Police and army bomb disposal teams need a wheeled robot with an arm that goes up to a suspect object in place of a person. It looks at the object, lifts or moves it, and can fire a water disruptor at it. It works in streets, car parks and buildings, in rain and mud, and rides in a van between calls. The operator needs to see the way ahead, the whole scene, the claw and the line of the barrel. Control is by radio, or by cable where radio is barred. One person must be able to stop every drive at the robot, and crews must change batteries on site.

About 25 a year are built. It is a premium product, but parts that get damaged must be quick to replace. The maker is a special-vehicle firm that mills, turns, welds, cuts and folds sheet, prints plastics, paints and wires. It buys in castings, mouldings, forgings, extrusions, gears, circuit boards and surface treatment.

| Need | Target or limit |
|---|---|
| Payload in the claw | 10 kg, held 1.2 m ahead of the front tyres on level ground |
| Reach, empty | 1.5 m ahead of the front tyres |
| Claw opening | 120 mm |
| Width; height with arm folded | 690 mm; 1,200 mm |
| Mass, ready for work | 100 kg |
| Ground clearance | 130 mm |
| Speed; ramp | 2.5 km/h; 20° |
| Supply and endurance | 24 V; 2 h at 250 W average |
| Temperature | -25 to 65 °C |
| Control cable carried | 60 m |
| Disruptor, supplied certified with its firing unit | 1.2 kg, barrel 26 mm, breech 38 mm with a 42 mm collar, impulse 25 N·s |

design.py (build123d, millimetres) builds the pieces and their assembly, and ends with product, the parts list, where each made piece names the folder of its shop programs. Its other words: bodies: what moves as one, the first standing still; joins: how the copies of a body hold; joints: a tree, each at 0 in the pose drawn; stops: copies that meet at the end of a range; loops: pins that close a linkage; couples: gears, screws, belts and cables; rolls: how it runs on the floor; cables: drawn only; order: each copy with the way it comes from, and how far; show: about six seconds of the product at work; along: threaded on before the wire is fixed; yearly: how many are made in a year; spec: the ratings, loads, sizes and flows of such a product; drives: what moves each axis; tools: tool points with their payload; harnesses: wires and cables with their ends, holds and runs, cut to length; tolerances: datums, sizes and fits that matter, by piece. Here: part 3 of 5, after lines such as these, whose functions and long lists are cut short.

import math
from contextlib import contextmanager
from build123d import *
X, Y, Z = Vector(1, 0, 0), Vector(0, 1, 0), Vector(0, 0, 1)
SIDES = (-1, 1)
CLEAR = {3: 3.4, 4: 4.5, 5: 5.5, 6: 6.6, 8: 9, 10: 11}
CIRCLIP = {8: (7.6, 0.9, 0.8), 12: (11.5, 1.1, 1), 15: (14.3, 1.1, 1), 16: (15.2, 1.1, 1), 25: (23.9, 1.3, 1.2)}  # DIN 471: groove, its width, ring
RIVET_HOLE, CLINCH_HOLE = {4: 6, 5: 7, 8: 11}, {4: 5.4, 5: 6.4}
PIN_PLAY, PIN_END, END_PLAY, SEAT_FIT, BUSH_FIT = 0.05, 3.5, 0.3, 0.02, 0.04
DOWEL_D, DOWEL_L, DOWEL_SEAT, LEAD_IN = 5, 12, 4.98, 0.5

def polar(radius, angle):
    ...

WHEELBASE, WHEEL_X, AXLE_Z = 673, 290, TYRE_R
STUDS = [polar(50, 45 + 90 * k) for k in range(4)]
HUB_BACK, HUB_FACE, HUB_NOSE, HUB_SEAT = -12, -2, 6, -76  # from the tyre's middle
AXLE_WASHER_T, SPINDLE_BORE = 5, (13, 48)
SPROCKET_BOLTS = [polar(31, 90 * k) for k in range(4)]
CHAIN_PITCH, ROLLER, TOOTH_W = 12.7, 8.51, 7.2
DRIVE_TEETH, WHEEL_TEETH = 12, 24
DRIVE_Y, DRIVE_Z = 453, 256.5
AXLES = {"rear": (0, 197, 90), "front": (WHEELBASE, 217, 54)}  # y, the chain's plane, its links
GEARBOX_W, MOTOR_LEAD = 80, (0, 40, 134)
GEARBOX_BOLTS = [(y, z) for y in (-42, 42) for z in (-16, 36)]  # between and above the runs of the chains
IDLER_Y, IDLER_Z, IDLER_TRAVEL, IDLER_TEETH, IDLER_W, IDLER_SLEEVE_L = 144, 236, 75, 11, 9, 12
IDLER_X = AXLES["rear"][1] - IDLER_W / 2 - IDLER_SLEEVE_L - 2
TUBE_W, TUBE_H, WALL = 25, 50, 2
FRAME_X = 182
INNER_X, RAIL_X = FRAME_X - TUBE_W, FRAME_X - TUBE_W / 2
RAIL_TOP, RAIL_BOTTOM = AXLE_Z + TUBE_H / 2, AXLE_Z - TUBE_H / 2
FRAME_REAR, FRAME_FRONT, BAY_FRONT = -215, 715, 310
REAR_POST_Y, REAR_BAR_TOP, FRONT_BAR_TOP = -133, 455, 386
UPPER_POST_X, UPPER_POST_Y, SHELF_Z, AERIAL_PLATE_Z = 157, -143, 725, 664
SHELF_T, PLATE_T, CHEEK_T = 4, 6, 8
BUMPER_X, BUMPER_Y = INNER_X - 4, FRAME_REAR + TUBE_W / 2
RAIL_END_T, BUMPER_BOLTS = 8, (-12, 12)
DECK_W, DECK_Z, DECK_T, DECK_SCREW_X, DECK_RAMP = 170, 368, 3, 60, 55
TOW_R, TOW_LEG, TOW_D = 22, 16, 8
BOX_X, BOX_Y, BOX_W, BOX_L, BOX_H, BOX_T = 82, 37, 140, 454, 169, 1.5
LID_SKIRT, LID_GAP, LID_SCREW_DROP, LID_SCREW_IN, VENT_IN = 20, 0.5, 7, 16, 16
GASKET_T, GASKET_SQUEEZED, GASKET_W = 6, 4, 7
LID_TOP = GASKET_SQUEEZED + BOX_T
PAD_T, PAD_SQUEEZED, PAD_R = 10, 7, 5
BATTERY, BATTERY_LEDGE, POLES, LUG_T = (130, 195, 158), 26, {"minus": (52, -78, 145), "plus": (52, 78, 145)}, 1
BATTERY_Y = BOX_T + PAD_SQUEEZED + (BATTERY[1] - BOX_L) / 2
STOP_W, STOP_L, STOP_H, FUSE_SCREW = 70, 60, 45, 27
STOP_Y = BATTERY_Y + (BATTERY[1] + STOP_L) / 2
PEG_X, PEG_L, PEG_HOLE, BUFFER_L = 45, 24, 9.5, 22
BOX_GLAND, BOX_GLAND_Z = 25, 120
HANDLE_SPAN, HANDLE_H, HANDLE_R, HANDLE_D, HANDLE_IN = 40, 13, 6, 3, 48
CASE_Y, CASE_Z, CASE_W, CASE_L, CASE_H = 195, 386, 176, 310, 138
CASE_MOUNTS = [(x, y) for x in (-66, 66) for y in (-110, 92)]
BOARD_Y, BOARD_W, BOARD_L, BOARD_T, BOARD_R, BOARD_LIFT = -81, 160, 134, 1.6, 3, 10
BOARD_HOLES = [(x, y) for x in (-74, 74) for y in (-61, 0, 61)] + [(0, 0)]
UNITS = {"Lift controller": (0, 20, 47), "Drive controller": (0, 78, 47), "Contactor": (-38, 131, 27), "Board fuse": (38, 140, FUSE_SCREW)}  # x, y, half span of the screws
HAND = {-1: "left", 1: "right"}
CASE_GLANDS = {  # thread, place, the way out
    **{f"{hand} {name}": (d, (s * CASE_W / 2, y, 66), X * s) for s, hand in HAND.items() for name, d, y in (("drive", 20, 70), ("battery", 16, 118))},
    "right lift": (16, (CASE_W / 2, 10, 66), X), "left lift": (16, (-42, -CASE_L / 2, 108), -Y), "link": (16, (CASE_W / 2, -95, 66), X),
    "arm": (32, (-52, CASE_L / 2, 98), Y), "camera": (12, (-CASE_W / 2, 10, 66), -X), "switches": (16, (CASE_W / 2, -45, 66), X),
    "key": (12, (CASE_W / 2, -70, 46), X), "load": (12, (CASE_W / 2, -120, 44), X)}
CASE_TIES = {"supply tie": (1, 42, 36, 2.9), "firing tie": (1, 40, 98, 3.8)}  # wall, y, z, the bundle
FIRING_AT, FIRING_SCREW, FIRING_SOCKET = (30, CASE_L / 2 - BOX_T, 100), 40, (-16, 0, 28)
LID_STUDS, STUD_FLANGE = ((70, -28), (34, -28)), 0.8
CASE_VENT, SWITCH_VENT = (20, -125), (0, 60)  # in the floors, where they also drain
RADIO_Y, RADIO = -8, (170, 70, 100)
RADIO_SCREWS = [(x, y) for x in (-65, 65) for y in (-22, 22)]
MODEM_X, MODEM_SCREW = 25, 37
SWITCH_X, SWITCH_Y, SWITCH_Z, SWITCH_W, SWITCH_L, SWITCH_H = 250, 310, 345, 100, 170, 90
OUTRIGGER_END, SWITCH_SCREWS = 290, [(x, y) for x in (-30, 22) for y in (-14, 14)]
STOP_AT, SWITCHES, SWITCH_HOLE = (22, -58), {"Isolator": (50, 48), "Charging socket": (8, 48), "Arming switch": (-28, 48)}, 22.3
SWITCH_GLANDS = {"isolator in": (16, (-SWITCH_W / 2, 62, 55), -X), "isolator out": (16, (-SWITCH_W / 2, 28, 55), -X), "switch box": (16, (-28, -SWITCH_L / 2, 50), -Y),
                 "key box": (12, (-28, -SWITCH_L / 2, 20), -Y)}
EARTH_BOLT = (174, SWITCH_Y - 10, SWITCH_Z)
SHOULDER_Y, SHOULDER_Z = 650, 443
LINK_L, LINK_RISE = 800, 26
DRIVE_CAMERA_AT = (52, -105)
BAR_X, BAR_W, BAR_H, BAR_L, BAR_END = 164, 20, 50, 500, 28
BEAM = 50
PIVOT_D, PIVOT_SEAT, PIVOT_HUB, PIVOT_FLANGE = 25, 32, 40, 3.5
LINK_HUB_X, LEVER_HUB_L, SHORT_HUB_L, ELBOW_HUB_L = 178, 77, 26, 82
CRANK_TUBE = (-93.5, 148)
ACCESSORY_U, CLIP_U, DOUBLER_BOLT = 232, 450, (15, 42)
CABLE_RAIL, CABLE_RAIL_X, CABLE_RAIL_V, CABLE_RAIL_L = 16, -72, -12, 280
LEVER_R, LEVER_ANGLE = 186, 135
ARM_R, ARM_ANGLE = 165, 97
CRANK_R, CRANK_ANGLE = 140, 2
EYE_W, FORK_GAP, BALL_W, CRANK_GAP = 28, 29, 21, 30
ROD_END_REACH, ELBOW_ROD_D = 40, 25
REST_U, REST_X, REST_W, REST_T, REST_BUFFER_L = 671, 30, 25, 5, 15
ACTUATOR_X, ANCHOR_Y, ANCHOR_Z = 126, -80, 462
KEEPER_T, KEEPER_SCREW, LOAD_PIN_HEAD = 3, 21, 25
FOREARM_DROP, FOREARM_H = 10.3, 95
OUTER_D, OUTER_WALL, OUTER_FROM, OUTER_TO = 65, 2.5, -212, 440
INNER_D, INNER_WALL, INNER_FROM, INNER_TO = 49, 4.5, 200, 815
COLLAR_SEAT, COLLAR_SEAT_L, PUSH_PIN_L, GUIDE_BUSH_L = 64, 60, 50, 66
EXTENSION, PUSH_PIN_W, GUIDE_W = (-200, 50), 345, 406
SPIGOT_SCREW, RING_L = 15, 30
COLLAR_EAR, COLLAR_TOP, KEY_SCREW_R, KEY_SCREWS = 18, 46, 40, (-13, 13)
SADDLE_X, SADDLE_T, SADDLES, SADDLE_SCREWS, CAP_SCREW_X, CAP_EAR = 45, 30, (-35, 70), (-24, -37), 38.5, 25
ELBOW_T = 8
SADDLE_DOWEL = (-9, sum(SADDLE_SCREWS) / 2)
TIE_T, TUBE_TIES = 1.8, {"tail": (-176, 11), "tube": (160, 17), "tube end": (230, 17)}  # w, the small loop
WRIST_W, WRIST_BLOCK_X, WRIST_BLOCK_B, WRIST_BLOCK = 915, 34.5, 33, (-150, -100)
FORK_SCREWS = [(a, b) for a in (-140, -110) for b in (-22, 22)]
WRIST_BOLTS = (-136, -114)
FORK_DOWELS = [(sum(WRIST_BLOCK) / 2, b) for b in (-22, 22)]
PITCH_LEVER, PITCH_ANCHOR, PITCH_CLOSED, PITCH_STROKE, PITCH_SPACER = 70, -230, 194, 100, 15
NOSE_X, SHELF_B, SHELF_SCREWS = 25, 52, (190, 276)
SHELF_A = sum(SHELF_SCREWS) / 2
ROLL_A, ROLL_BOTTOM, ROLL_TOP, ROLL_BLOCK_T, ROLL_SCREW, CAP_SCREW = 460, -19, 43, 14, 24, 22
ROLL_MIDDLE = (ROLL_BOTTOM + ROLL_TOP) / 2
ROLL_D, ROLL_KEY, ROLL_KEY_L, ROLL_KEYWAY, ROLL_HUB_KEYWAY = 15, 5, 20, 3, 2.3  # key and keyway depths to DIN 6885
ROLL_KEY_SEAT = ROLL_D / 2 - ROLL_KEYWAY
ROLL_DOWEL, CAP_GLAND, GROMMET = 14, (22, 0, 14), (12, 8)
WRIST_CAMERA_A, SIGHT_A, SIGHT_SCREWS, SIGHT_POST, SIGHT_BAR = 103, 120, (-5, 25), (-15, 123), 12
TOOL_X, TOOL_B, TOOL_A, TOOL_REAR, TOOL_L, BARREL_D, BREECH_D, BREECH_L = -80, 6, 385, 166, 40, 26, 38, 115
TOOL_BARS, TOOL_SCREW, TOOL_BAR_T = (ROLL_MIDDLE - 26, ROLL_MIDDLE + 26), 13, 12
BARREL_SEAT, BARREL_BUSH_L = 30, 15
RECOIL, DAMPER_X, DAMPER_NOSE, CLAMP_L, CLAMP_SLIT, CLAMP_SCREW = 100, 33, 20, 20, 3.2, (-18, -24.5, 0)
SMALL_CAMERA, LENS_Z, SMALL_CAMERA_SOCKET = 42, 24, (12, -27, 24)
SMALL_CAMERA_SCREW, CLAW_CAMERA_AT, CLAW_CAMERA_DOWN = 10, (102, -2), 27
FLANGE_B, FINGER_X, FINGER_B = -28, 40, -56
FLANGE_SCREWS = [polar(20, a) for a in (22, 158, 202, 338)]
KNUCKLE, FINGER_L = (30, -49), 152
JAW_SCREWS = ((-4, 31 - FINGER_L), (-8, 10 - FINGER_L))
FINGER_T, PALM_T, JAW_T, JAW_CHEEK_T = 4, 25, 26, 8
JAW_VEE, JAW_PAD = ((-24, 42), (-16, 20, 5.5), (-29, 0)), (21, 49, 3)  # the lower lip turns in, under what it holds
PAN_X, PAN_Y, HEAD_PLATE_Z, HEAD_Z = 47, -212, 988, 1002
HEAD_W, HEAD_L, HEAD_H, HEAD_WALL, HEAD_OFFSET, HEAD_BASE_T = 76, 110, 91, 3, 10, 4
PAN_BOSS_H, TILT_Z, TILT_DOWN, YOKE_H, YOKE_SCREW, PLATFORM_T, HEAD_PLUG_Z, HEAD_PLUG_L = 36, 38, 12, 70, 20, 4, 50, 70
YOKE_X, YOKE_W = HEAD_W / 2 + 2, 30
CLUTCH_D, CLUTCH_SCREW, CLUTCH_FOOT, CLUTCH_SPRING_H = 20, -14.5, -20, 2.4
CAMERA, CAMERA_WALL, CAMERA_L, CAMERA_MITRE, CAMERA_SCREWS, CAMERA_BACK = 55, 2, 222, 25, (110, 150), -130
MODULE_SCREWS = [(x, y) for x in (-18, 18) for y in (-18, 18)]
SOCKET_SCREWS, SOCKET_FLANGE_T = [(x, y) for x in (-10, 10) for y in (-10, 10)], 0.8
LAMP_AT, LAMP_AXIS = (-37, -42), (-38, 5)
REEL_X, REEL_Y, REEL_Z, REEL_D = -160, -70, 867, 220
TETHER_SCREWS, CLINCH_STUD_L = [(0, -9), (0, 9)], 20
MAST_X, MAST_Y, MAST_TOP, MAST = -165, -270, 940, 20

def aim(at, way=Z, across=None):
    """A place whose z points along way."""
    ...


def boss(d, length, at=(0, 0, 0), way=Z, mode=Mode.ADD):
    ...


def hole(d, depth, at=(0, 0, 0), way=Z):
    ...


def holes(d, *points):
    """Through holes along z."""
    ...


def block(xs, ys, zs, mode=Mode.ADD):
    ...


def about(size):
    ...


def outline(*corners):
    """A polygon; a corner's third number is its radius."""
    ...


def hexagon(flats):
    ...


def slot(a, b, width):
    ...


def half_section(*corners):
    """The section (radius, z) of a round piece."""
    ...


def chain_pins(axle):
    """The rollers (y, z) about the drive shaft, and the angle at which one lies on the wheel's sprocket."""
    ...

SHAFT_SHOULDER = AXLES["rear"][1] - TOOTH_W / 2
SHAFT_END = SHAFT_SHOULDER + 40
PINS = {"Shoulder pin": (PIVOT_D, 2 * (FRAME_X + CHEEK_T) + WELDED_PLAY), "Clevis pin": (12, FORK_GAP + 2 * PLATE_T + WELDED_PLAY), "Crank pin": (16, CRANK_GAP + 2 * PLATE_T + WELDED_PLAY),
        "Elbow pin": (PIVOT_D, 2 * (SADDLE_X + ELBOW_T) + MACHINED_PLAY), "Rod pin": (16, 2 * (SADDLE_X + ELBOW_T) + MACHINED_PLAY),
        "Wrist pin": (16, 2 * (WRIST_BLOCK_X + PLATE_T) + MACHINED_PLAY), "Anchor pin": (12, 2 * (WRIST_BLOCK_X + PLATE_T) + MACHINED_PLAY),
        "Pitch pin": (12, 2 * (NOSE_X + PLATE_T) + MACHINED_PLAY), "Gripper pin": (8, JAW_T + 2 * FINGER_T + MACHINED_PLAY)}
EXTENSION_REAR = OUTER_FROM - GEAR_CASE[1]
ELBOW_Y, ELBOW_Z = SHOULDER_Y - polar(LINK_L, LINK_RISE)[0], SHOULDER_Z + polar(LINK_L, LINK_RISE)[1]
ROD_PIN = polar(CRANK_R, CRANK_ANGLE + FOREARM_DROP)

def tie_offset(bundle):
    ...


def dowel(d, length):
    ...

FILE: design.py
def make_clutch_spring():
    return washer(3.2, 8, CLUTCH_SPRING_H)  # four discs in series, pressed down from 2.8


def make_tilt_pin():
    return dowel(6, 16)


def make_pan_dowel():
    return dowel(3, 10)


def make_camera_platform():
    a = YOKE_X + PLATE_T + 2
    with BuildPart() as plate:
        extrude(outline((-a, LAMP_AT[1] - 9, 4), (LAMP_AT[0] + 10, LAMP_AT[1] - 9, 4), (-10, -30, 10), (a, -30, 3), (a, 30, 3), (-a, 30, 3)), PLATFORM_T)
        holes(CLEAR[3], *[(s * (YOKE_X + PLATE_T / 2), y) for s in SIDES for y in (-YOKE_SCREW, YOKE_SCREW)])
        holes(CLEAR[4], *[(0, CAMERA_BACK + y) for y in CAMERA_SCREWS])
        holes(CLEAR[5], LAMP_AT)
    return plate.part


def make_spot_lamp():
    x, z = LAMP_AXIS
    with BuildPart() as lamp:
        boss(48, 48, (x, -22, z), Y)
        fillet(lamp.edges().group_by(Axis.Y)[-1], 3)
        hole(40, 4, (x, 26, z), -Y)
        extrude(slot((0, 0), (-16, 0), 14), 11)
        hole(5, 9)
    return lamp.part


def make_spot_lamp_back():
    x, z = LAMP_AXIS
    with BuildPart() as back:
        revolve(Pos(x, 0, z) * outline((0, -22), (23, -22), (23, -36, 8), (8, -70), (6, -80), (0, -80)), Axis((x, 0, z), Y))
    return back.part


# Standard parts

def make_cap_screw(d, length):
    head, flats = {3: (5.5, 2.5), 4: (7, 3), 5: (8.5, 4), 6: (10, 5), 8: (13, 6), 10: (16, 8)}[d]
    with BuildPart() as screw:
        revolve(half_section((0, -length), (0.4 * d, -length), (d / 2, 0.1 * d - length), (d / 2, 0), (head / 2, 0), (head / 2, 0.9 * d), (head / 2 - 0.1 * d, d), (0, d)), Axis.Z)
        extrude(Plane.XY.offset(d) * hexagon(flats), -0.55 * d, mode=Mode.SUBTRACT)
    return screw.part


def make_button_screw(d, length):
    with BuildPart() as screw:
        revolve(half_section((0, -length), (0.4 * d, -length), (d / 2, 0.1 * d - length), (d / 2, 0), (0.94 * d, 0), (0.94 * d, 0.08 * d), (0.6 * d, 0.55 * d, 0.4 * d), (0, 0.55 * d)), Axis.Z)
        extrude(Plane.XY.offset(0.55 * d) * hexagon({3: 2, 4: 2.5, 5: 3, 6: 4}[d]), -0.35 * d, mode=Mode.SUBTRACT)
    return screw.part


def make_countersunk_screw(d, length):
    with BuildPart() as screw:
        revolve(half_section((0, -length), (d / 2, -length), (d / 2, -0.62 * d), (1.12 * d, 0), (0, 0)), Axis.Z)
        extrude(hexagon(2), -0.4 * d, mode=Mode.SUBTRACT)
    return screw.part


def make_set_screw(d, length):
    with BuildPart() as screw:
        boss(d, length, way=-Z)
        chamfer(screw.edges().group_by(Axis.Z)[0], 0.12 * d)
        extrude(hexagon(d / 2), -0.5 * d, mode=Mode.SUBTRACT)
    return screw.part


def make_housing_screw():
    with BuildPart() as screw:
        revolve(half_section((0, -13), (1.45, -10.7), (1.45, 0), (2.75, 0), (2.75, 2.4, 1), (0, 2.4)), Axis.Z)
        for w, h in ((3, 0.7), (0.7, 3)):
            block(about(w), about(h), (1, 3), Mode.SUBTRACT)
    return screw.part


FLATS = {4: 7, 5: 8, 6: 10, 8: 13, 10: 16, 12: 18, 16: 24}

def hexagon_head(d, height):
    a, edge = FLATS[d] / 2, 0.06 * FLATS[d]
    extrude(hexagon(2 * a), height)
    revolve(half_section((0, 0), (a, 0), (1.16 * a, edge), (1.16 * a, height - edge), (a, height), (0, height)), Axis.Z, mode=Mode.INTERSECT)


def make_hex_bolt(d, length):
    with BuildPart() as bolt:
        hexagon_head(d, 0.66 * d)
        boss(d, length, way=-Z)
    return bolt.part


def make_lock_nut(d):
    height, overall = {4: (3.2, 5), 6: (5.2, 7), 8: (6.8, 9.2), 10: (8.4, 11.4), 12: (10.8, 14.4)}[d]
    with BuildPart() as nut:
        hexagon_head(d, height)
        boss(0.9 * FLATS[d], overall)
        holes(d, (0, 0))
    return nut.part


def make_thin_nut(d):
    with BuildPart() as nut:
        hexagon_head(d, d / 2)
        holes(d, (0, 0))
    return nut.part


def make_cap_nut(d):
    r = 0.475 * FLATS[d]
    with BuildPart() as nut:
        hexagon_head(d, 0.8 * d)
        revolve(half_section((0, 0.8 * d), (r, 0.8 * d), (r, 2 * d, 0.7 * d), (0, 2 * d)), Axis.Z)
        hole(d, 1.2 * d)
    return nut.part


def make_wing_nut():
    with BuildPart() as nut:
        Cone(5, 4, 6.5, align=(Align.CENTER, Align.CENTER, Align.MIN))
        for s in SIDES:
            extrude(Plane.XZ * outline((s * 3, 1), (s * 12.5, 8, 2), (s * 12.5, 13, 2), (s * 8, 13, 2), (s * 3, 6)), 1, both=True)
        holes(5, (0, 0))
    return nut.part


def washer(bore, outside, t):
    with BuildPart() as part:
        boss(outside, t)
        holes(bore, (0, 0))
    return part.part


def make_washer(d):
    return washer(*{4: (4.3, 9, 0.8), 5: (5.3, 10, 1), 6: (6.4, 12, 1.6), 8: (8.4, 16, 1.6), 10: (10.5, 20, 2)}[d])


def make_large_washer():
    return washer(8.4, 24, 2)


def make_standoff():
    return washer(3, 4.2, BOARD_LIFT)


def make_clinch_stud():
    with BuildPart() as stud:  # its head is sunk in the sheet
        boss(4, CLINCH_STUD_L)
        chamfer(stud.edges().group_by(Axis.Z)[-1], LEAD_IN)
    return stud.part


def make_clinch_nut(d):
    with BuildPart() as nut:
        boss({4: 7.9, 5: 8.7}[d], 2)
        boss(CLINCH_HOLE[d], 0.9, way=-Z)
        holes(d, (0, 0))
    return nut.part


def make_rivet_nut():
    with BuildPart() as nut:
        boss(15, 1.5)
        boss(RIVET_HOLE[8], 14, way=-Z)
        holes(8, (0, 0))
    return nut.part


def make_flush_nut(d):
    with BuildPart() as nut:
        boss(RIVET_HOLE[d], 2 * d, way=-Z)  # a rivet nut as set, its flush head
        holes(d, (0, 0))
    return nut.part


def make_circlip(d):
    floor, _, t = CIRCLIP[d]
    back, lug, eye_d = {8: (1.5, 3.2, 1.2), 12: (1.8, 3.3, 1.7), 15: (2.2, 3.6, 1.7), 16: (2.2, 3.7, 1.7), 25: (3, 4.4, 2)}[d]
    r, across = floor / 2, lug / 2 + eye_d
    with BuildPart() as ring:
        boss(floor + 1.6 * back, t, (0, 0.2 * back, 0))
        block(about(lug + 4 * eye_d), (-r - lug, 0), (0, t))
        boss(floor + 2 * lug, t, mode=Mode.INTERSECT)
        holes(floor, (0, 0))
        block(about(lug), (-d, 0), (0, t), Mode.SUBTRACT)
        holes(eye_d, *[(s * across, -math.sqrt((r + lug - eye_d) ** 2 - across ** 2)) for s in SIDES])
    return ring.part


BEARINGS = {6004: (20, 27, 42, 12), 6002: (15, 20.4, 32, 9), 6801: (12, 14.9, 21, 5)}  # bore, inner ring, outside, width


def make_inner_ring(number):
    bore, ring, _, width = BEARINGS[number]
    return washer(bore, ring, width)


def make_outer_ring(number):
    _, ring, outside, width = BEARINGS[number]
    return washer(ring + 0.1, outside, width)


# Where each copy sits, the body that it moves with, and the order in which it is fitted

PLACES, BODIES, JOINS, ORDER = {}, {"chassis": []}, [], []
bench = {"body": "chassis", "frame": Location(), "steps": ORDER}


@contextmanager
def on(body, frame=None):
    """What is put inside moves with this body, and is placed in this frame."""
    before = bench["body"], bench["frame"]
    bench.update(body=body, frame=before[1] if frame is None else frame)
    yield
    bench["body"], bench["frame"] = before


def spot(frame, at=(0, 0, 0)):
    return [round(v, 3) for v in (frame * Pos(Vector(at))).position]


def heading(frame, way):
    return [round(v, 5) for v in (frame * Pos(Vector(way))).position - frame.position]


def step(names, way, travel, **more):
    """way: where it comes from, or a list of straight moves from its place outward."""
    if isinstance(way, list):
        bench["steps"].append({"put": names, "path": [heading(bench["frame"], move) for move in way], **more})
    else:
        bench["steps"].append({"put": names, "from": heading(bench["frame"], way), "travel": travel, **more})


def copy(piece, place, body=None):
    PLACES.setdefault(piece, []).append(bench["frame"] * place)
    name = f"{piece}-{len(PLACES[piece])}"
    BODIES.setdefault(body or bench["body"], []).append(name)
    return name


def put(piece, place=Location(), way=None, travel=60, **joins):
    """Fits one copy, along its own z unless a way is given. joins: weld="Side rail-1" and the like."""
    name = copy(piece, place)
    step([name], tuple(heading(place, Z)) if way is None else way, travel)
    for kind, others in joins.items():
        JOINS.extend([name, other, kind] for other in ([others] if isinstance(others, str) else others))
    return name


def unit(way, travel, *parts):
    """Fits the parts (piece, place, body) of one bought unit together."""
    names = [copy(*part) for part in parts]
    step(names, way, travel)
    return names


@contextmanager
def group(name, way=Z, travel=100):
    """What is put inside is built aside, then fitted as one."""
    outer, bench["steps"] = bench["steps"], []
    yield
    outer.append({"group": name, "steps": bench["steps"]})
    bench["steps"] = outer
    step(["@" + name], way, travel)


def side(x, y=0, z=0, angle=0):
    """A plate that stands lengthwise: its x, y and z run forward, up and to the right."""
    return aim((x, y, z), X, Y) * Rot(0, 0, angle)


def paired(s, inner, t):
    """Where a plate t thick starts if its inner face lies at s * inner."""
    return inner if s > 0 else -inner - t


def screw(name, at, out):
    return put(name, aim(at, out), travel=int(name.split("x")[-1].split(",")[0]) + 3)


def flush_nut(d, at, out, tube):
    put(f"Flush nut M{d}", aim(at, out), travel=13, crimp=tube)  # a rivet nut is upset behind the wall: crimp


def bearing(number, place, inner, outer, way, seat):
    """Its outer ring is pressed into the seat."""
    rings = unit(way, 45, (f"Inner ring {number}", place, inner), (f"Outer ring {number}", place, outer))
    JOINS.append([rings[1], seat, "press"])


def circlip(d, at, out, shaft):
    put(f"Circlip {d}", aim(at, out), travel=16, snap=shaft)  # spread with pliers and let into its groove: snap


def pin(piece, at, s=-1):
    d, grip = PINS[piece]
    shaft = put(piece, aim(at, X * s), travel=grip + 10)
    for end in SIDES:
        circlip(d, Vector(at) + X * end * (grip / 2 + 0.05), X * end, shaft)


def pin_lock(d, at, out):
    put("Set screw M4x12", aim(Vector(at) + out * ((d - PIN_PLAY) / 2 + 12), out), travel=22)


def press_dowel(at, out, seat):
    put("Dowel", aim(Vector(at) - out * DOWEL_L / 2, out), travel=DOWEL_L, press=seat)


def gland(d, at, out):
    """Gives the hold of the cable that it grips."""
    name = put(f"Gland M{d}", aim(at, out), travel=12)
    put(f"Panel nut M{d}", aim(Vector(at) - out * BOX_T, -out), [out * -16, Z * 110])
    return {"by": name, "at": spot(bench["frame"], Vector(at) + out * 7), "along": heading(bench["frame"], out)}


def breather(at, out):
    put("Vent plug", aim(at, out))
    put("Thin nut M5", aim(Vector(at) - out * BOX_T, -out), travel=8)


def tie_mount(base, at, out, along, bundle):
    """Gives the hold of the cable that is tied to it."""
    name = put("Tie mount", aim(at, out, along.cross(out)), travel=12, glue=base)
    return {"tie": name, "at": spot(bench["frame"], Vector(at) + out * (5.2 + bundle / 2)), "along": heading(bench["frame"], along)}


def between(a, b, x):
    """The frames of an actuator's case and rod, pinned at (y, z) a and b."""
    slope = Rot(math.degrees(math.atan2(b[1] - a[1], b[0] - a[0])), 0, 0)
    return Pos(x, *a) * slope, Pos(x, *b) * slope


def from_shoulder(radius, angle):
    y, z = polar(radius, angle)
    return SHOULDER_Y + y, SHOULDER_Z + z


LINK = Pos(0, SHOULDER_Y, SHOULDER_Z) * Rot(-LINK_RISE, 0, 0)
ROD = Pos(0, *from_shoulder(CRANK_R, CRANK_ANGLE)) * Rot(-LINK_RISE, 0, 0)
FOREARM = Pos(0, ELBOW_Y, ELBOW_Z) * Rot(-FOREARM_DROP, 0, 0)
TUBE = FOREARM * Pos(0, 0, FOREARM_H)
WRIST = TUBE * Pos(0, WRIST_W, 0)
ROLL = WRIST * Pos(0, ROLL_A, 0)
PAN = Pos(PAN_X, PAN_Y, HEAD_Z)
TILT = PAN * Pos(HEAD_OFFSET, 0, TILT_Z) * Rot(-TILT_DOWN, 0, 0)
REEL = aim((REEL_X, REEL_Y, REEL_Z), -X, -Y)
CASE = Pos(0, CASE_Y, CASE_Z)
HEAD_CAMERA = TILT * Pos(0, CAMERA_BACK, YOKE_H + PLATFORM_T + CAMERA / 2)
WRIST_CAMERA = WRIST * Pos(0, WRIST_CAMERA_A, SHELF_B + CAMERA / 2)
SIGHT_CAMERA = WRIST * Pos(-NOSE_X - PLATE_T - SIGHT_BAR / 2, SIGHT_A, SIGHT_POST[1] + 5)
DRIVE_CAMERA = Pos(LINK.position + Vector(SMALL_CAMERA / 2 - FRAME_X, *DRIVE_CAMERA_AT) - Z * LENS_Z)
CLAW_CAMERA = WRIST * Pos(NOSE_X - SMALL_CAMERA / 2, *CLAW_CAMERA_AT) * Rot(-CLAW_CAMERA_DOWN, 0, 0) * Pos(0, 0, -LENS_Z)
TOOL = WRIST * Pos(TOOL_X, 0, TOOL_B)
SWITCH_BOX = Pos(SWITCH_X, SWITCH_Y, SWITCH_Z)
LIFTS = {"shoulder": between((ANCHOR_Y, ANCHOR_Z), from_shoulder(LEVER_R, LEVER_ANGLE), -ACTUATOR_X),
         "elbow": between((ANCHOR_Y, ANCHOR_Z), from_shoulder(ARM_R, ARM_ANGLE), ACTUATOR_X)}
LOAD_PIN = aim((ACTUATOR_X + FORK_GAP / 2 + PLATE_T, ANCHOR_Y, ANCHOR_Z), X, -Y)
GRIP_PIN = Vector(FINGER_X + KNUCKLE[0], 0, FINGER_B + KNUCKLE[1])
WHEELS, IDLERS, HOLDS = {}, {}, {}


def weld_frame():
    rails = {-1: put("Side rail", aim((-RAIL_X, FRAME_REAR, AXLE_Z), Y, X))}
    ties = [put(piece, aim((0, y, AXLE_Z), X, Y), weld=rails[-1]) for piece, y in (("Middle tube", BAY_FRONT - TUBE_W / 2), ("Cross tube", FRAME_FRONT - TUBE_W / 2))]
    rails[1] = put("Side rail", aim((RAIL_X, FRAME_REAR, AXLE_Z), Y, X), X, weld=ties)
    for s in SIDES:
        for y in (0, WHEELBASE):
            put("Wheel spindle", aim((s * WHEEL_X, y, AXLE_Z), X * s), weld=rails[s])
        put("Motor plate", side(paired(s, INNER_X - 5, 5), DRIVE_Y, DRIVE_Z), X * -s, weld=rails[s])
        put("Idler tab", side(paired(s, IDLER_X - CHEEK_T, CHEEK_T), IDLER_Y, IDLER_Z), Z, weld=rails[s])
        put("Rail end", aim((s * RAIL_X, FRAME_REAR + RAIL_END_T, AXLE_Z), -Y, X), weld=rails[s])
    put("Outrigger post", Pos(RAIL_X, SWITCH_Y, RAIL_TOP), weld=rails[1])
    put("Outrigger", aim((INNER_X, SWITCH_Y, SWITCH_Z - TUBE_W / 2), X, Y), Z, weld="Outrigger post-1")
    rear = [put("Rear post", Pos(s * RAIL_X, REAR_POST_Y, RAIL_TOP), weld=rails[s]) for s in SIDES]
    front = {s: put("Front post", Pos(s * RAIL_X, SHOULDER_Y, RAIL_TOP), weld=rails[s]) for s in SIDES}
    bar = put("Rear crossbar", aim((0, REAR_POST_Y, REAR_BAR_TOP - TUBE_W / 2), X, Y), Z, weld=rear)
    put("Front crossbar", aim((0, SHOULDER_Y, FRONT_BAR_TOP - TUBE_W / 2), X, Y), Z, weld=front.values())
    for s in SIDES:
        put("Shoulder cheek", side(paired(s, FRAME_X, CHEEK_T), SHOULDER_Y, SHOULDER_Z), X * s, weld=[front[s], "Front crossbar-1"])
        for t in SIDES:
            put("Actuator lug", side(s * ACTUATOR_X + paired(t, FORK_GAP / 2, PLATE_T), ANCHOR_Y, ANCHOR_Z), Z, weld=bar)
    put("Aerial post", Pos(UPPER_POST_X + 5, UPPER_POST_Y, REAR_BAR_TOP), weld=bar)
    put("Aerial plate", Pos(0, 0, AERIAL_PLATE_Z), weld="Aerial post-1")
    put("Reel post", Pos(-UPPER_POST_X, UPPER_POST_Y, REAR_BAR_TOP), weld=bar)
    shelf = put("Reel shelf", Pos(0, 0, SHELF_Z), weld="Reel post-1")
    put("Reel stand", side(REEL_X, REEL_Y, REEL_Z), Z, weld=shelf)
    put("Reel spindle", REEL, weld="Reel stand-1")
    put("Aerial mast", Pos(MAST_X, MAST_Y, SHELF_Z + SHELF_T), weld=shelf)


def fit_idler(s):
    roller = min((at + Vector(DRIVE_Y - IDLER_Y, DRIVE_Z - IDLER_Z) for at in chain_pins("rear")[0]), key=abs)
    ring = 2 + IDLER_SLEEVE_L
    with on("chassis", aim((s * IDLER_X, IDLER_Y, IDLER_Z), X * s, (0, roller.X, roller.Y))):
        put("Washer M10")
        put("Idler sleeve", Pos(0, 0, 2))
        _, sprocket = unit(Z, 40, ("Idler inner ring", Pos(0, 0, ring)), ("Idler sprocket", Pos(0, 0, ring + IDLER_W / 2), f"{HAND[s]} idler"))
        screw("Cap screw M10x45", Z * (ring + IDLER_W), Z)
        put("Washer M10", aim(Z * -CHEEK_T, -Z), travel=16)
        put("Lock nut M10", aim(Z * -(CHEEK_T + 2), -Z), travel=14)
    return sprocket


def fit_drive(s):
    out, drive = X * s, f"{HAND[s]} drive"
    middle, shaft = Pos(s * (INNER_X - 5 - GEARBOX_W / 2), DRIVE_Y, DRIVE_Z), aim((0, DRIVE_Y, DRIVE_Z), out, Y)
    unit([out * -95, Z * -300], 0, ("Drive gearbox", middle), ("Drive motor", middle), ("Drive shaft", shaft, drive))
    for y, z in GEARBOX_BOLTS:
        put("Washer M8", aim((s * INNER_X, DRIVE_Y + y, DRIVE_Z + z), out))
        screw("Cap screw M8x20", (s * (INNER_X + 1.6), DRIVE_Y + y, DRIVE_Z + z), out)
    with on(drive, shaft):
        put("Drive key", Pos(6.5, 0, (SHAFT_SHOULDER + SHAFT_END) / 2), X, 15)
        small = {axle: put("Drive sprocket", Pos(0, 0, plane)) for axle, (_, plane, _) in AXLES.items()}
        put("Large washer", Pos(0, 0, SHAFT_END))
        screw("Cap screw M8x20", Z * (SHAFT_END + 2), Z)
    idler = fit_idler(s)
    for axle, (y, plane, _) in AXLES.items():
        wheel = f"{HAND[s]} {axle} wheel"
        centre = aim((s * WHEEL_X, y, AXLE_Z), out, (0, *polar(1, chain_pins(axle)[1] % (360 / WHEEL_TEETH) + 45)))
        with on(wheel, centre), group(wheel + " hub", Z, 130):
            shell = put(f"{axle.title()} hub")
            bearing(6004, Pos(0, 0, HUB_SEAT), "chassis", wheel, -Z, shell)
            with on("chassis"):
                put("Bearing spacer", Pos(0, 0, HUB_SEAT + 12), travel=80)
            bearing(6004, Pos(0, 0, HUB_NOSE - 12), "chassis", wheel, Z, shell)
            for at in STUDS:  # locked in the flange, these serve as the wheel's studs
                screw("Cap screw M10x25", (*at, HUB_BACK), -Z)
            large = put("Wheel sprocket", Pos(0, 0, plane - WHEEL_X), -Z)
            for at in SPROCKET_BOLTS:
                screw("Button screw M6x16", (*at, plane - WHEEL_X - TOOTH_W / 2), -Z)
        with on("chassis", centre):
            put("Axle washer", Pos(0, 0, HUB_NOSE))
            put("Lock nut M12", Pos(0, 0, HUB_NOSE + AXLE_WASHER_T))
        loop = copy(f"{axle.title()} chain", side(s * plane, DRIVE_Y, DRIVE_Z))
        bench["steps"].append({"put": [loop], "in_place": "opened"})
        WHEELS[wheel] = {"drive": drive, "between": [large, small[axle]], "belt": loop, "centre": centre}
    IDLERS[f"{HAND[s]} idler"] = {**WHEELS[f"{HAND[s]} rear wheel"], "between": [idler, small["rear"]], "centre": PLACES["Idler sprocket"][-1]}
    for axle in AXLES:
        wheel = f"{HAND[s]} {axle} wheel"
        with on(wheel, WHEELS[wheel]["centre"]):
            WHEELS[wheel]["tyre"], rim, valve = unit(Z, 90, ("Tyre", Rot(90 + 90 * s, 0, 0)), ("Rim", Location()), ("Tyre valve", Location()))
            JOINS.append([valve, rim, "press"])
            for at in STUDS:
                put("Wheel nut", Pos(*at, HUB_FACE + 4))


def fit_battery(s):
    with on("chassis", Pos(s * BOX_X, BOX_Y, RAIL_BOTTOM)):
        with group(f"{HAND[s]} battery box", -Y, 560):
            box = put("Battery box")
            with on("chassis", bench["frame"] * Pos(0, STOP_Y, BOX_T + STOP_H)), group(f"{HAND[s]} battery stop", Z, 180):
                stop = put("Battery stop", Rot(0, 180, 0), weld=box)
                for t in SIDES:
                    put("Clinch nut M4", aim((t * FUSE_SCREW, 0, -DECK_T), -Z), press=stop)
            walls = {t: put("Battery box side", side(paired(t, BOX_W / 2 - BOX_T, BOX_T)), X * t, weld=box) for t in SIDES}
            lid_nuts(box, BOX_W, BOX_L, BOX_H)
            for x in (-PEG_X, PEG_X):  # pegs hold the box down: sleeves in the middle tube, screw heads in the bumper
                for t in SIDES:
                    put("Clinch nut M5", aim((x, t * (BOX_L / 2 - BOX_T), TUBE_H / 2), Y * -t), travel=10, press=box)
                put("Peg sleeve", aim((x, BOX_L / 2, TUBE_H / 2), Y))
                screw("Cap screw M5x30", (x, BOX_L / 2 + PEG_L, TUBE_H / 2), Y)
                screw("Cap screw M5x6", (x, -BOX_L / 2, TUBE_H / 2), -Y)
            HOLDS[f"{HAND[s]} box"] = gland(BOX_GLAND, (0, BOX_L / 2, BOX_GLAND_Z), Y)
            put("Battery fuse", Pos(0, STOP_Y, BOX_T + STOP_H), travel=130)
            for t in SIDES:
                screw("Button screw M4x10", (t * FUSE_SCREW, STOP_Y, BOX_T + STOP_H + 3), Z)
            put("Battery pad", aim((BOX_W / 2 - BOX_T, BATTERY_Y, 80), -X), travel=20, glue=walls[1])
            put("Battery pad", aim((0, BOX_T - BOX_L / 2, 90), Y), Z, 160, glue=box)
            put("Battery pad", Pos(0, BATTERY_Y, BOX_T), travel=180, glue=box)
            seat = Vector(-PAD_SQUEEZED / 2, BATTERY_Y, BOX_T + PAD_SQUEEZED)
            put("Battery", Pos(seat), travel=180)
            for at in POLES.values():
                screw("Terminal bolt M6x10", seat + at + Z * LUG_T, Z)
            close_battery(s)


def lid_nuts(box, w, length, h):
    for s in SIDES:
        for t in SIDES:
            put("Clinch nut M4", aim((s * (w / 2 - LID_SCREW_IN), t * (length / 2 - BOX_T), h - LID_SCREW_DROP), Y * -t), travel=10, press=box)


def lid_screws(w, length, h):
    for s in SIDES:
        for t in SIDES:
            screw("Cap screw M4x5", (s * (w / 2 - LID_SCREW_IN), t * length / 2, h - LID_SCREW_DROP), Y * t)


def close_battery(s):
    with group(f"{HAND[s]} battery lid"):
        cover = put("Battery lid", Pos(0, 0, BOX_H + LID_TOP) * Rot(0, 180, 0))
        put("Lid loop", aim((0, HANDLE_IN - BOX_L / 2, BOX_H + LID_TOP), -Y, X), Z, weld=cover)
        breather((0, VENT_IN - BOX_L / 2, BOX_H + LID_TOP), Z)
        put("Battery gasket", aim((0, 0, BOX_H + GASKET_SQUEEZED), -Z, X), glue=cover)
        put("Battery pad", aim((0, BATTERY_Y - 10, BOX_H + GASKET_SQUEEZED), -Z), glue=cover)
    lid_screws(BOX_W, BOX_L, BOX_H)


def fit_bumper():
    with group("bumper", -Y):
        bumper = put("Bumper", aim((0, BUMPER_Y, AXLE_Z), X, Y))
        put("Tow eye", Pos(0, FRAME_REAR - TOW_LEG, RAIL_BOTTOM + 9) * Rot(0, 0, 180), -Y, weld=bumper)
        put("Box divider", side(-1.5, BUMPER_Y, AXLE_Z), Y, weld=bumper)
        for s in SIDES:
            put("Bumper lug", aim((s * RAIL_X, FRAME_REAR, AXLE_Z), -Y, X * s), weld=bumper)
        for s in SIDES:
            put("Frame plug", aim((s * BUMPER_X, BUMPER_Y, AXLE_Z), X * s, Y), press=bumper)
    for s in SIDES:
        for z in BUMPER_BOLTS:
            screw("Hex bolt M8x16", (s * RAIL_X, FRAME_REAR - PLATE_T, AXLE_Z + z), -Y)


def fit_small_camera(frame, s, t, screws):
    """Upright, with its side s screwed to a plate t thick."""
    with on(bench["body"], frame):
        put("Small camera", way=X * -s, travel=30)
        for z in (LENS_Z - SMALL_CAMERA_SCREW, LENS_Z + SMALL_CAMERA_SCREW):
            screw(screws, (s * (SMALL_CAMERA / 2 + t), 0, z), X * s)


def fit_switch_box():
    with on("chassis", SWITCH_BOX):
        for at in SWITCH_SCREWS:
            flush_nut(5, (*at, 0), Z, "Outrigger-1")
        with group("switch box"):
            box = put("Switch box")
            for s, piece in zip(SIDES, ("Switch box back", "Switch panel")):
                put(piece, side(paired(s, SWITCH_W / 2 - BOX_T, BOX_T)), X * s, weld=box)
            lid_nuts(box, SWITCH_W, SWITCH_L, SWITCH_H)
            breather((*SWITCH_VENT, 0), -Z)
            for name, place in SWITCH_GLANDS.items():
                HOLDS[name] = gland(*place)
        for at in SWITCH_SCREWS:
            screw("Button screw M5x10", (*at, BOX_T), Z)
        for piece, at in SWITCHES.items():
            place = aim((SWITCH_W / 2, *at), X, Y)
            if piece == "Isolator":
                put(piece, place, [X * -38, Z * 70])
                put("Panel nut M22", place)
            else:
                put(piece, place)
                put("Panel nut M22", place * aim(Z * -BOX_T, -Z), [X * -26, Z * 70])


def close_switch_box():
    with on("chassis", SWITCH_BOX):
        with group("switch box lid"):
            cover = put("Switch box lid", Pos(0, 0, SWITCH_H + LID_TOP) * Rot(0, 180, 0))
            put("Switch box gasket", aim((0, 0, SWITCH_H + GASKET_SQUEEZED), -Z, X), glue=cover)
            button = aim((*STOP_AT, SWITCH_H + LID_TOP), Z, Y)
            put("Stop button", button)
            put("Panel nut M22", button * aim(Z * -BOX_T, -Z))
            put("Stop contacts", button, -Z)
        lid_screws(SWITCH_W, SWITCH_L, SWITCH_H)


def fit_electrics():
    with group("deck", [Y * 5, Z * 420]):
        put("Deck")
        put("Radio unit", Pos(0, RADIO_Y, DECK_Z + DECK_T))
        for x, y in CASE_MOUNTS:
            put("Rubber mount", Pos(x, CASE_Y + y, DECK_Z + DECK_T))
            screw("Button screw M4x6", (x, CASE_Y + y, DECK_Z), -Z)
        for x, y in RADIO_SCREWS:
            screw("Button screw M5x10", (x, RADIO_Y + y, DECK_Z), -Z)
    for s in SIDES:
        screw("Hex bolt M5x12", (s * DECK_SCREW_X, REAR_POST_Y + TUBE_H / 2 + DECK_T, REAR_BAR_TOP - TUBE_W / 2), Y)
        screw("Hex bolt M5x12", (s * DECK_SCREW_X, BAY_FRONT + DECK_T, AXLE_Z), Y)
    put("Radio modem", Pos(MODEM_X, REAR_POST_Y, REAR_BAR_TOP))
    for s in SIDES:
        screw("Button screw M4x12", (MODEM_X + s * MODEM_SCREW, REAR_POST_Y, REAR_BAR_TOP + 3), Z)
    with on("chassis", CASE):
        with group("enclosure", Z, 200):
            case = put("Enclosure")
            walls = {s: put(f"{hand.title()} enclosure side", side(paired(s, CASE_W / 2 - BOX_T, BOX_T)), X * s, weld=case) for s, hand in HAND.items()}
            lid_nuts(case, CASE_W, CASE_L, CASE_H)
            breather((*CASE_VENT, 0), -Z)
            for x, y in BOARD_HOLES:
                put("Standoff", Pos(x, BOARD_Y + y, 0), -Z, press=case)
            for x, y, span in UNITS.values():
                for s in SIDES:
                    put("Clinch nut M4", aim((x + s * span, y, 0), -Z), press=case)
            for name, place in CASE_GLANDS.items():
                HOLDS[name] = gland(*place)
            for name, (s, y, z, bundle) in CASE_TIES.items():
                HOLDS[name] = tie_mount(walls[s], (s * (CASE_W / 2 - BOX_T), y, z), X * -s, Y, bundle)
            for s, hand in HAND.items():
                HOLDS[f"{hand} supply"] = tie_mount(case, (s * 72, CASE_L / 2, 58), Y, X * s, 6.4)
                put("Clinch nut M4", aim(Vector(FIRING_AT) + Vector(s * FIRING_SCREW, BOX_T), Y), press=case)
        for at in CASE_MOUNTS:
            screw("Cap screw M4x5", (*at, BOX_T), Z)
        for piece, (x, y, span) in UNITS.items():
            put(piece, Pos(x, y, BOX_T), [Z * 30, Y * (70 - y), Z * 130])
            for s in SIDES:
                screw("Button screw M4x8", (x + s * span, y, BOX_T + 3), Z)
        put("Firing unit", aim(FIRING_AT, -Y, X), [Y * -10, Z * 70])
        for s, length in zip(SIDES, (8, 16)):  # the long one is the earth stud of the firing line's screen
            screw(f"Button screw M4x{length}", Vector(FIRING_AT) + Vector(s * FIRING_SCREW, -3), -Y)
        put("Lock nut M4", aim(Vector(FIRING_AT) + Vector(FIRING_SCREW, BOX_T + 2 + LUG_T), Y), travel=15)
        put("Control board", Pos(0, BOARD_Y, BOARD_LIFT), travel=150)
        for x, y in BOARD_HOLES:
            screw("Cap screw M3x8", (x, BOARD_Y + y, BOARD_LIFT + BOARD_T), Z)
    flush_nut(5, EARTH_BOLT, Z, "Outrigger-1")
    screw("Terminal bolt M5x10", Vector(EARTH_BOLT) + Z * LUG_T, Z)
    fit_switch_box()
    fit_small_camera(DRIVE_CAMERA, -1, CHEEK_T, "Button screw M4x16")
    HOLDS["frame"] = tie_mount("Front crossbar-1", (-60, SHOULDER_Y - TUBE_H / 2, FRONT_BAR_TOP - TUBE_W / 2), -Y, -X, 4.4)


def close_enclosure():
    with on("chassis", CASE):
        with group("enclosure lid", [Z * 40, -Y * 520]):
            cover = put("Enclosure lid", Pos(0, 0, CASE_H + LID_TOP) * Rot(0, 180, 0))
            for at in LID_STUDS:  # for an accessory; welded on, they leave the lid unpierced
                put("Weld stud", Pos(*at, CASE_H + LID_TOP), weld=cover)
            put("Enclosure gasket", aim((0, 0, CASE_H + GASKET_SQUEEZED), -Z, X), glue=cover)
            for at in LID_STUDS:
                put("Washer M4", Pos(*at, CASE_H + LID_TOP + STUD_FLANGE))
                put("Cap nut M4", Pos(*at, CASE_H + LID_TOP + STUD_FLANGE + 0.8))
        lid_screws(CASE_W, CASE_L, CASE_H)


def bush(x, s, seat, y=0):
    put("Pivot bush", aim((x, y, 0), X * s), travel=17, press=seat)


def fit_lower_link():
    for s, (name, (case, rod)) in zip(SIDES, LIFTS.items()):
        with on(f"{name} actuator"):
            unit([Z * 100, Y * 100, Z * 400], 0, ("Lift actuator", case), ("Lift actuator rod", rod, f"{name} actuator rod"), *[("Actuator band", case * aim((0, y, 0), Y, Z * -s)) for y in (96, 372)])
    pin("Clevis pin", LIFTS["shoulder"][0].position)
    with on("chassis", LOAD_PIN):  # the elbow's actuator carries nothing but the forearm's moment, so its force weighs the load
        put("Load pin", travel=50)
        screw("Button screw M5x10", (KEEPER_SCREW, 0, KEEPER_T), Z)
    with on("link", LINK), group("lower link", Z, 450):
        cross = put("Link cross member", aim((0, -BAR_L - BEAM / 2, 0), X, Y))
        beam = put("Link beam", aim((0, -LINK_L, 0), Y, X), -Y, weld=cross)
        top = put("Elbow hub", aim((-ELBOW_HUB_L / 2, -LINK_L, 0), X), travel=90, weld=beam)
        put("Cable rail", aim((CABLE_RAIL_X, -BAR_L - BEAM, CABLE_RAIL_V), -Y, X), weld=cross)
        for s in SIDES:
            put("Rest plate", Pos(s * REST_X, -REST_U, BEAM / 2), weld=beam)
        hubs = {}
        for s, piece in zip(SIDES, ("Lever hub", "Short hub")):
            bar = put("Link bar", aim((s * BAR_X, 0, 0), -Y, X * s), Y, weld=cross)
            put("Link doubler", aim((-paired(-s, BAR_X + BAR_W / 2, 3), 0, 0), -X, -Y), X * s, weld=bar)
            hubs[s] = put(piece, aim((s * LINK_HUB_X, 0, 0), X * -s), X * s, 80, weld=bar)
        for s in SIDES:
            put("Shoulder lever", side(paired(s, FORK_GAP / 2, PLATE_T) - ACTUATOR_X, angle=LEVER_ANGLE + LINK_RISE), [X * 52, Z * 60], weld=hubs[-1])
        bush(LEVER_HUB_L - LINK_HUB_X, 1, hubs[-1])
        for s, bar in zip(SIDES, ("Link bar-1", "Link bar-2")):
            bush(s * LINK_HUB_X, s, hubs[s])
            bush(s * ELBOW_HUB_L / 2, s, top, -LINK_L)
            put("Bar plug", aim((s * BAR_X, BAR_END, 0), Y, X), press=bar)
            put("Beam plug", aim((s * (BAR_X + BAR_W / 2), -BAR_L - BEAM / 2, 0), X * s, Y), press=cross)
            put("Rivet nut", aim((s * (BAR_X + BAR_W / 2), -ACCESSORY_U, 0), X * s), crimp=bar)
            screw("Hex bolt M8x16", (s * (BAR_X + BAR_W / 2 + 1.5), -ACCESSORY_U, 0), X * s)
            flush_nut(4, (s * (BAR_X + BAR_W / 2), -CLIP_U, 0), X * s, bar)  # these two hold an accessory's lead
            screw("Button screw M4x8", (s * (BAR_X + BAR_W / 2), -CLIP_U, 0), X * s)
            ear = Vector(s * (BAR_X + BAR_W / 2), -DOUBLER_BOLT[0], DOUBLER_BOLT[1])
            screw("Button screw M5x10", ear + X * s * 3, X * s)
            put("Thin nut M5", aim(ear, X * -s), travel=10)
            put("Rest buffer", Pos(s * REST_X, -REST_U, BEAM / 2 + REST_T))
        put("Beam plug", aim((0, -LINK_L - BAR_END, 0), -Y, X), press=beam)
    with on("bellcrank", Pos(0, SHOULDER_Y, SHOULDER_Z)), group("bellcrank", Y, 120):
        tube = put("Bellcrank tube", side(CRANK_TUBE[0]))
        for s in SIDES:
            put("Rod arm", side(paired(s, CRANK_GAP / 2, PLATE_T), angle=CRANK_ANGLE), travel=180, weld=tube)
        for s in SIDES:
            put("Bellcrank arm", side(ACTUATOR_X + paired(s, FORK_GAP / 2, PLATE_T), angle=ARM_ANGLE), weld=tube)
        for x, s in zip(CRANK_TUBE, SIDES):
            bush(x, s, tube)
    pin("Shoulder pin", (0, SHOULDER_Y, SHOULDER_Z))
    for s in SIDES:
        pin_lock(PIVOT_D, (s * (FRAME_X + CHEEK_T / 2), SHOULDER_Y, SHOULDER_Z), Z)
    for s, (_, rod), lever_body in zip(SIDES, LIFTS.values(), ("link", "bellcrank")):
        with on(lever_body):
            pin("Clevis pin", rod.position, s)

def fit_forearm():
    with on("forearm", TUBE):
        with group("forearm", Z, 150):
            with group("telescope"):
                unit(-Y, 50, ("Extension actuator", Pos(0, EXTENSION_REAR, 0) * Rot(0, -90, 0)), ("Extension rod", Pos(0, PUSH_PIN_W, 0), "slide"))
                with on("slide"):
                    inner = put("Inner tube", way=Y, travel=200)
                    put("Guide ring", aim((0, INNER_FROM, 0), Y, X), travel=640)
                    for s in SIDES:
                        screw("Set screw M5x8", (s * 28.5, INNER_FROM + RING_L / 2, 0), X * s)
                    put("Push pin", aim((-PUSH_PIN_L / 2, PUSH_PIN_W, 0), X), press=inner)
                put("Outer tube", way=Y, travel=1050)
                for way in (Z, -Z, X):
                    screw("Button screw M5x10", Y * (OUTER_FROM + SPIGOT_SCREW) + way * OUTER_D / 2, way)
                put("Guide collar", aim((0, GUIDE_W, 0), Y, X), travel=440)
                put("Guide bush", aim((0, OUTER_TO, 0), Y, X), travel=450)
                put("Guide key", aim((0, GUIDE_W, 0), -Z, X))
                for w in KEY_SCREWS:
                    screw("Cap screw M5x35", (-COLLAR_EAR, GUIDE_W + w, -KEY_SCREW_R), -X)
            for w in SADDLES:
                saddle = put("Elbow saddle", aim((0, w, 0), -Y, X), -Z)
                put("Elbow cap", aim((0, w, 0), -Y, X), Z, clamp="Outer tube-1")
                for s in SIDES:
                    screw("Cap screw M6x35", (s * CAP_SCREW_X, w, CAP_EAR), Z)
                    press_dowel((s * SADDLE_X, w + SADDLE_DOWEL[0], SADDLE_DOWEL[1]), X * s, saddle)
            for s in SIDES:
                put(f"{HAND[s].title()} elbow plate", side(paired(s, SADDLE_X, ELBOW_T), 0, -FOREARM_H), X * s)
                for w in SADDLES:
                    for h in SADDLE_SCREWS:
                        screw("Cap screw M6x18", (s * (SADDLE_X + ELBOW_T), w, h), X * s)
        for name, (w, bundle) in TUBE_TIES.items():
            tie = copy(f"Tube tie {bundle}", aim((0, w, 0), Y, X))
            bench["steps"].append({"put": [tie], "in_place": "tied"})
            JOINS.append([tie, "Outer tube-1", "clamp"])
            HOLDS[name] = {"by": tie, "at": spot(TUBE, (tie_offset(bundle), w, 0)), "along": heading(TUBE, Y)}
        pin("Elbow pin", (0, 0, -FOREARM_H), 1)
        for s in SIDES:
            pin_lock(PIVOT_D, (s * (SADDLE_X + ELBOW_T / 2), 0, -FOREARM_H), -Z)
    with on("elbow rod", ROD), group("elbow rod", Y, 900):
        put("Elbow rod", aim((0, -ROD_END_REACH, 0), -Y))
        for y, inward, body in ((0, -Y, "bellcrank"), (-LINK_L, Y, "forearm")):
            with group(f"{body} rod end", -inward, 40):
                unit(inward, 40, ("Rod end", aim((0, y, 0), X, inward)), ("Rod end ball", aim((0, y, 0), X, inward), body))
                put("Thin nut M16", aim(Y * y + inward * (ROD_END_REACH - 8), inward))
    with on("bellcrank"):
        for s in SIDES:
            put("Crank spacer", aim(ROD.position + X * s * BALL_W / 2, X * s), Y, 45)
        pin("Crank pin", ROD.position)
    with on("forearm", FOREARM):
        for s in SIDES:
            put("Rod spacer", aim((s * BALL_W / 2, *ROD_PIN), X * s), [Z * 14, Y * 90])
        pin("Rod pin", (0, *ROD_PIN), 1)


def build_camera():
    tube = put("Camera tube")
    for y in CAMERA_SCREWS:
        flush_nut(4, (0, y, -CAMERA / 2), -Z, tube)
    put("Camera window", aim((0, 190, 0), Y), glue=tube)
    with group(f"{bench['body']} camera module", -Y, 190):
        put("Zoom camera")
        put("Camera back", aim((0, 0, 0), -Y, X))  # bedded in soft sealant
        for x, z in MODULE_SCREWS:
            screw("Cap screw M3x16", (x, 0, z), -Y)
        put("Socket flange", aim((0, 0, 0), -Y, X))
        for x, z in SOCKET_SCREWS:
            screw("Button screw M3x8", (x, -SOCKET_FLANGE_T, z), -Y)
    for s in SIDES:
        screw("Button screw M3x8", (s * CAMERA / 2, 5, 0), X * s)
    return tube


def fit_gripper():
    put("Palm", aim((0, 0, FLANGE_B), -Y, X), -Z)
    for at in FLANGE_SCREWS:
        screw("Cap screw M5x18", (*at, FLANGE_B - 12), -Z)
    for s in SIDES:
        hand = f"{HAND[s]} finger"
        with on(hand, ROLL * aim((s * FINGER_X, 0, FINGER_B), Y * -s, X * s)):
            with group(hand, X, 70):
                jaw = put("Jaw")
                for t in SIDES:
                    put(hand.capitalize(), Pos(0, 0, paired(t, JAW_T / 2, FINGER_T)), Z * t)
                    put("Jaw cheek", Pos(0, 0, paired(t, JAW_T / 2 + FINGER_T, JAW_CHEEK_T)), Z * t)
                    for at in JAW_SCREWS:
                        screw("Button screw M5x20", (*at, t * (JAW_T / 2 + FINGER_T + JAW_CHEEK_T)), Z * t)
                for t, lip in zip(SIDES, JAW_VEE[::2]):
                    inward = (Vector(JAW_VEE[1][:2]) - lip).normalized()
                    put("Jaw pad", aim(Vector(lip) + inward * JAW_PAD[0] / 2 - Y * FINGER_L, Z.cross(inward) * t, inward), -X, glue=jaw)
    across = ROLL * Rot(0, 0, 90)
    with on("gripper", across):
        for s in SIDES:
            pin("Gripper pin", (0, -s * FINGER_X, FINGER_B))
        unit(-Y, 190, ("Grip actuator", Pos(0, -GRIP_PIN.X, GRIP_PIN.Z), "grip actuator"), ("Grip rod", Pos(0, GRIP_PIN.X, GRIP_PIN.Z), "grip actuator rod"))
    for s in SIDES:
        with on(f"{HAND[s]} finger", across):
            pin("Gripper pin", (0, -s * GRIP_PIN.X, GRIP_PIN.Z))


def build_nose():
    with on("gripper", ROLL):
        put("Roll spindle")
        with group("lower roll bearing"), on("wrist"):
            bearing(6002, Pos(0, 0, ROLL_BOTTOM), "gripper", "wrist", -Z, put("Roll block", aim((0, 0, ROLL_BOTTOM), -Z, X)))
        put("Roll spacer", Pos(0, 0, ROLL_BOTTOM + 9.05))
        put("Roll key", Pos(ROLL_KEY_SEAT, 0, ROLL_MIDDLE), X)
        unit(Z, 60, ("Roll gearmotor", Pos(0, 0, ROLL_MIDDLE), "wrist"), ("Roll output", Pos(0, 0, ROLL_MIDDLE)))
        put("Roll spacer", aim((0, 0, ROLL_TOP - 9.05), -Z), Z)
        with group("upper roll bearing"), on("wrist"):
            bearing(6002, Pos(0, 0, ROLL_TOP - 9), "gripper", "wrist", Z, put("Roll block", Pos(0, 0, ROLL_TOP)))
        circlip(ROLL_D, (0, 0, ROLL_TOP + 0.05), Z, "Roll spindle-1")
        ring = Pos(0, 0, ROLL_TOP + 4)
        _, core = unit(Z, 20, ("Slip ring body", ring, "wrist"), ("Slip ring core", ring))
        JOINS.append([core, "Roll spindle-1", "glue"])
        with on("wrist"):
            cap = put("Slip ring cap", Pos(0, 0, ROLL_TOP))  # bedded in soft sealant
            outlet = Vector(CAP_GLAND) + Z * ROLL_TOP
            HOLDS["cap"] = {"by": put("Cable grommet", aim(outlet, X, Y), glue=cap), "at": spot(ROLL, outlet + X * 7), "along": heading(ROLL, X)}
            for s in SIDES:
                screw("Cap screw M3x8", (0, s * CAP_SCREW, ROLL_TOP + 3), Z)
    for s in SIDES:
        press_dowel((s * NOSE_X, ROLL_A - ROLL_DOWEL, ROLL_BOTTOM + ROLL_BLOCK_T / 2), X * s, "Roll block-1")
        press_dowel((s * NOSE_X, ROLL_A + ROLL_DOWEL, ROLL_TOP - ROLL_BLOCK_T / 2), X * s, "Roll block-2")
    put("Nose plate", side(NOSE_X))
    with group("wrist camera"):
        with on("wrist", WRIST_CAMERA):
            put("Camera visor", Pos(0, CAMERA_L - 20, CAMERA / 2 + 1.5) * Rot(0, 180, 0), Z, glue=build_camera())
        put("Camera shelf", Pos(0, SHELF_A, SHELF_B), -Z)
        for y in CAMERA_SCREWS:
            screw("Button screw M4x20", (0, WRIST_CAMERA_A + y, SHELF_B - 12), -Z)
    fit_small_camera(CLAW_CAMERA, 1, PLATE_T, "Button screw M4x12")
    for b in TOOL_BARS:
        put("Tool bar", side(0, TOOL_A, b), -X)
    put("Nose plate", side(-NOSE_X - PLATE_T), -X)
    for s in SIDES:
        x = s * (NOSE_X + PLATE_T)
        screw("Button screw M5x14", (x, ROLL_A - ROLL_SCREW, ROLL_MIDDLE), X * s)
        for a in (ROLL_A - ROLL_SCREW, ROLL_A + ROLL_SCREW):
            for b in (ROLL_BOTTOM + ROLL_BLOCK_T / 2, ROLL_TOP - ROLL_BLOCK_T / 2):
                screw("Button screw M5x14", (x, a, b), X * s)
        for a in SHELF_SCREWS:
            screw("Button screw M4x12", (x, a, SHELF_B - 7), X * s)
        put("Wrist bush", aim((x, 0, 0), X * s), press=f"Nose plate-{1 + (s < 0)}")
    fit_disruptor()


def fit_disruptor():
    face = NOSE_X + PLATE_T
    with group("tool mount", -X):
        mount = put("Tool mount", aim((TOOL_X, TOOL_A, TOOL_B), -Y, X))
        for a in (TOOL_L / 2, BARREL_BUSH_L + LEAD_IN - TOOL_L / 2):
            put("Barrel bush", aim((TOOL_X, TOOL_A + a, TOOL_B), -Y), press=mount)
        for b in TOOL_BARS:
            press_dowel((-face, TOOL_A, b), X, mount)
    for b in TOOL_BARS:
        for s in SIDES:
            screw("Cap screw M6x75", (face, TOOL_A + s * TOOL_SCREW, b), X)
    with on("disruptor", TOOL):
        damper, collar = aim((DAMPER_X, TOOL_A + TOOL_L / 2, 0), Y), TOOL_REAR + BREECH_L
        unit(Y, 260, ("Recoil damper", damper, "wrist"), ("Recoil damper rod", damper))
        with group("disruptor", -Y, 300):
            tool = put("Disruptor", aim(Y * TOOL_REAR, Y))
            with on("disruptor", TOOL * aim(Y * (collar - CLAMP_L / 2), -Y, X)):
                put("Recoil clamp", travel=130, clamp=tool)
                screw("Cap screw M4x30", CLAMP_SCREW, -X)
        put("Lock nut M8", aim((DAMPER_X, collar - CLAMP_L, 0), -Y, Z), travel=15)


def fit_wrist():
    middle = sum(WRIST_BLOCK) / 2
    with on("slide", WRIST):
        put("Inner tube plug", aim((0, INNER_TO - WRIST_W, 0), Y), press="Inner tube-1")
        seat = put("Wrist block", aim((0, middle, 0), -Y, X), Y)
        for a in WRIST_BOLTS:
            screw("Cap screw M6x75", (0, a, -WRIST_BLOCK_B), -Z)
            put("Lock nut M6", Pos(0, a, WRIST_BLOCK_B))
        for s in SIDES:
            for at in FORK_DOWELS:
                press_dowel((s * WRIST_BLOCK_X, *at), X * s, seat)
            put("Wrist fork", side(paired(s, WRIST_BLOCK_X, PLATE_T)), X * s)
            for at in FORK_SCREWS:
                screw("Button screw M6x16", (s * (WRIST_BLOCK_X + PLATE_T), *at), X * s)
        with on("wrist"), group("nose", Y, 100):
            build_nose()
        pin("Wrist pin", (0, 0, 0))
        unit(-Z, 70, ("Pitch actuator", Pos(0, PITCH_ANCHOR, -PITCH_LEVER), "pitch actuator"), ("Pitch motor cover", Pos(0, PITCH_ANCHOR, -PITCH_LEVER), "pitch actuator"),
             ("Pitch rod", Pos(0, 0, -PITCH_LEVER), "pitch actuator rod"))
        for body, piece, a, inner in (("slide", "Anchor pin", PITCH_ANCHOR, WRIST_BLOCK_X), ("wrist", "Pitch pin", 0, NOSE_X)):
            with on(body):
                for s in SIDES:
                    put("Pitch spacer", aim((s * (inner - PITCH_SPACER - 0.25), a, -PITCH_LEVER), X * s), -Z)
                pin(piece, (0, a, -PITCH_LEVER), 1)
    with on("wrist", WRIST):
        put("Sight post", Pos(-NOSE_X - PLATE_T - SIGHT_BAR / 2, SIGHT_A, 0), -X)
        for b in SIGHT_SCREWS:
            screw("Button screw M4x20", (-NOSE_X - PLATE_T - SIGHT_BAR, SIGHT_A, b), -X)
    with on("wrist", SIGHT_CAMERA):  # it is turned on its stud until it looks along the barrel, and locked by the nut
        screw("Set screw M6x25", Z * 10, Z)
        put("Thin nut M6", Pos(0, 0, -3))
        put("Small camera")
    with on("gripper", ROLL):
        fit_gripper()
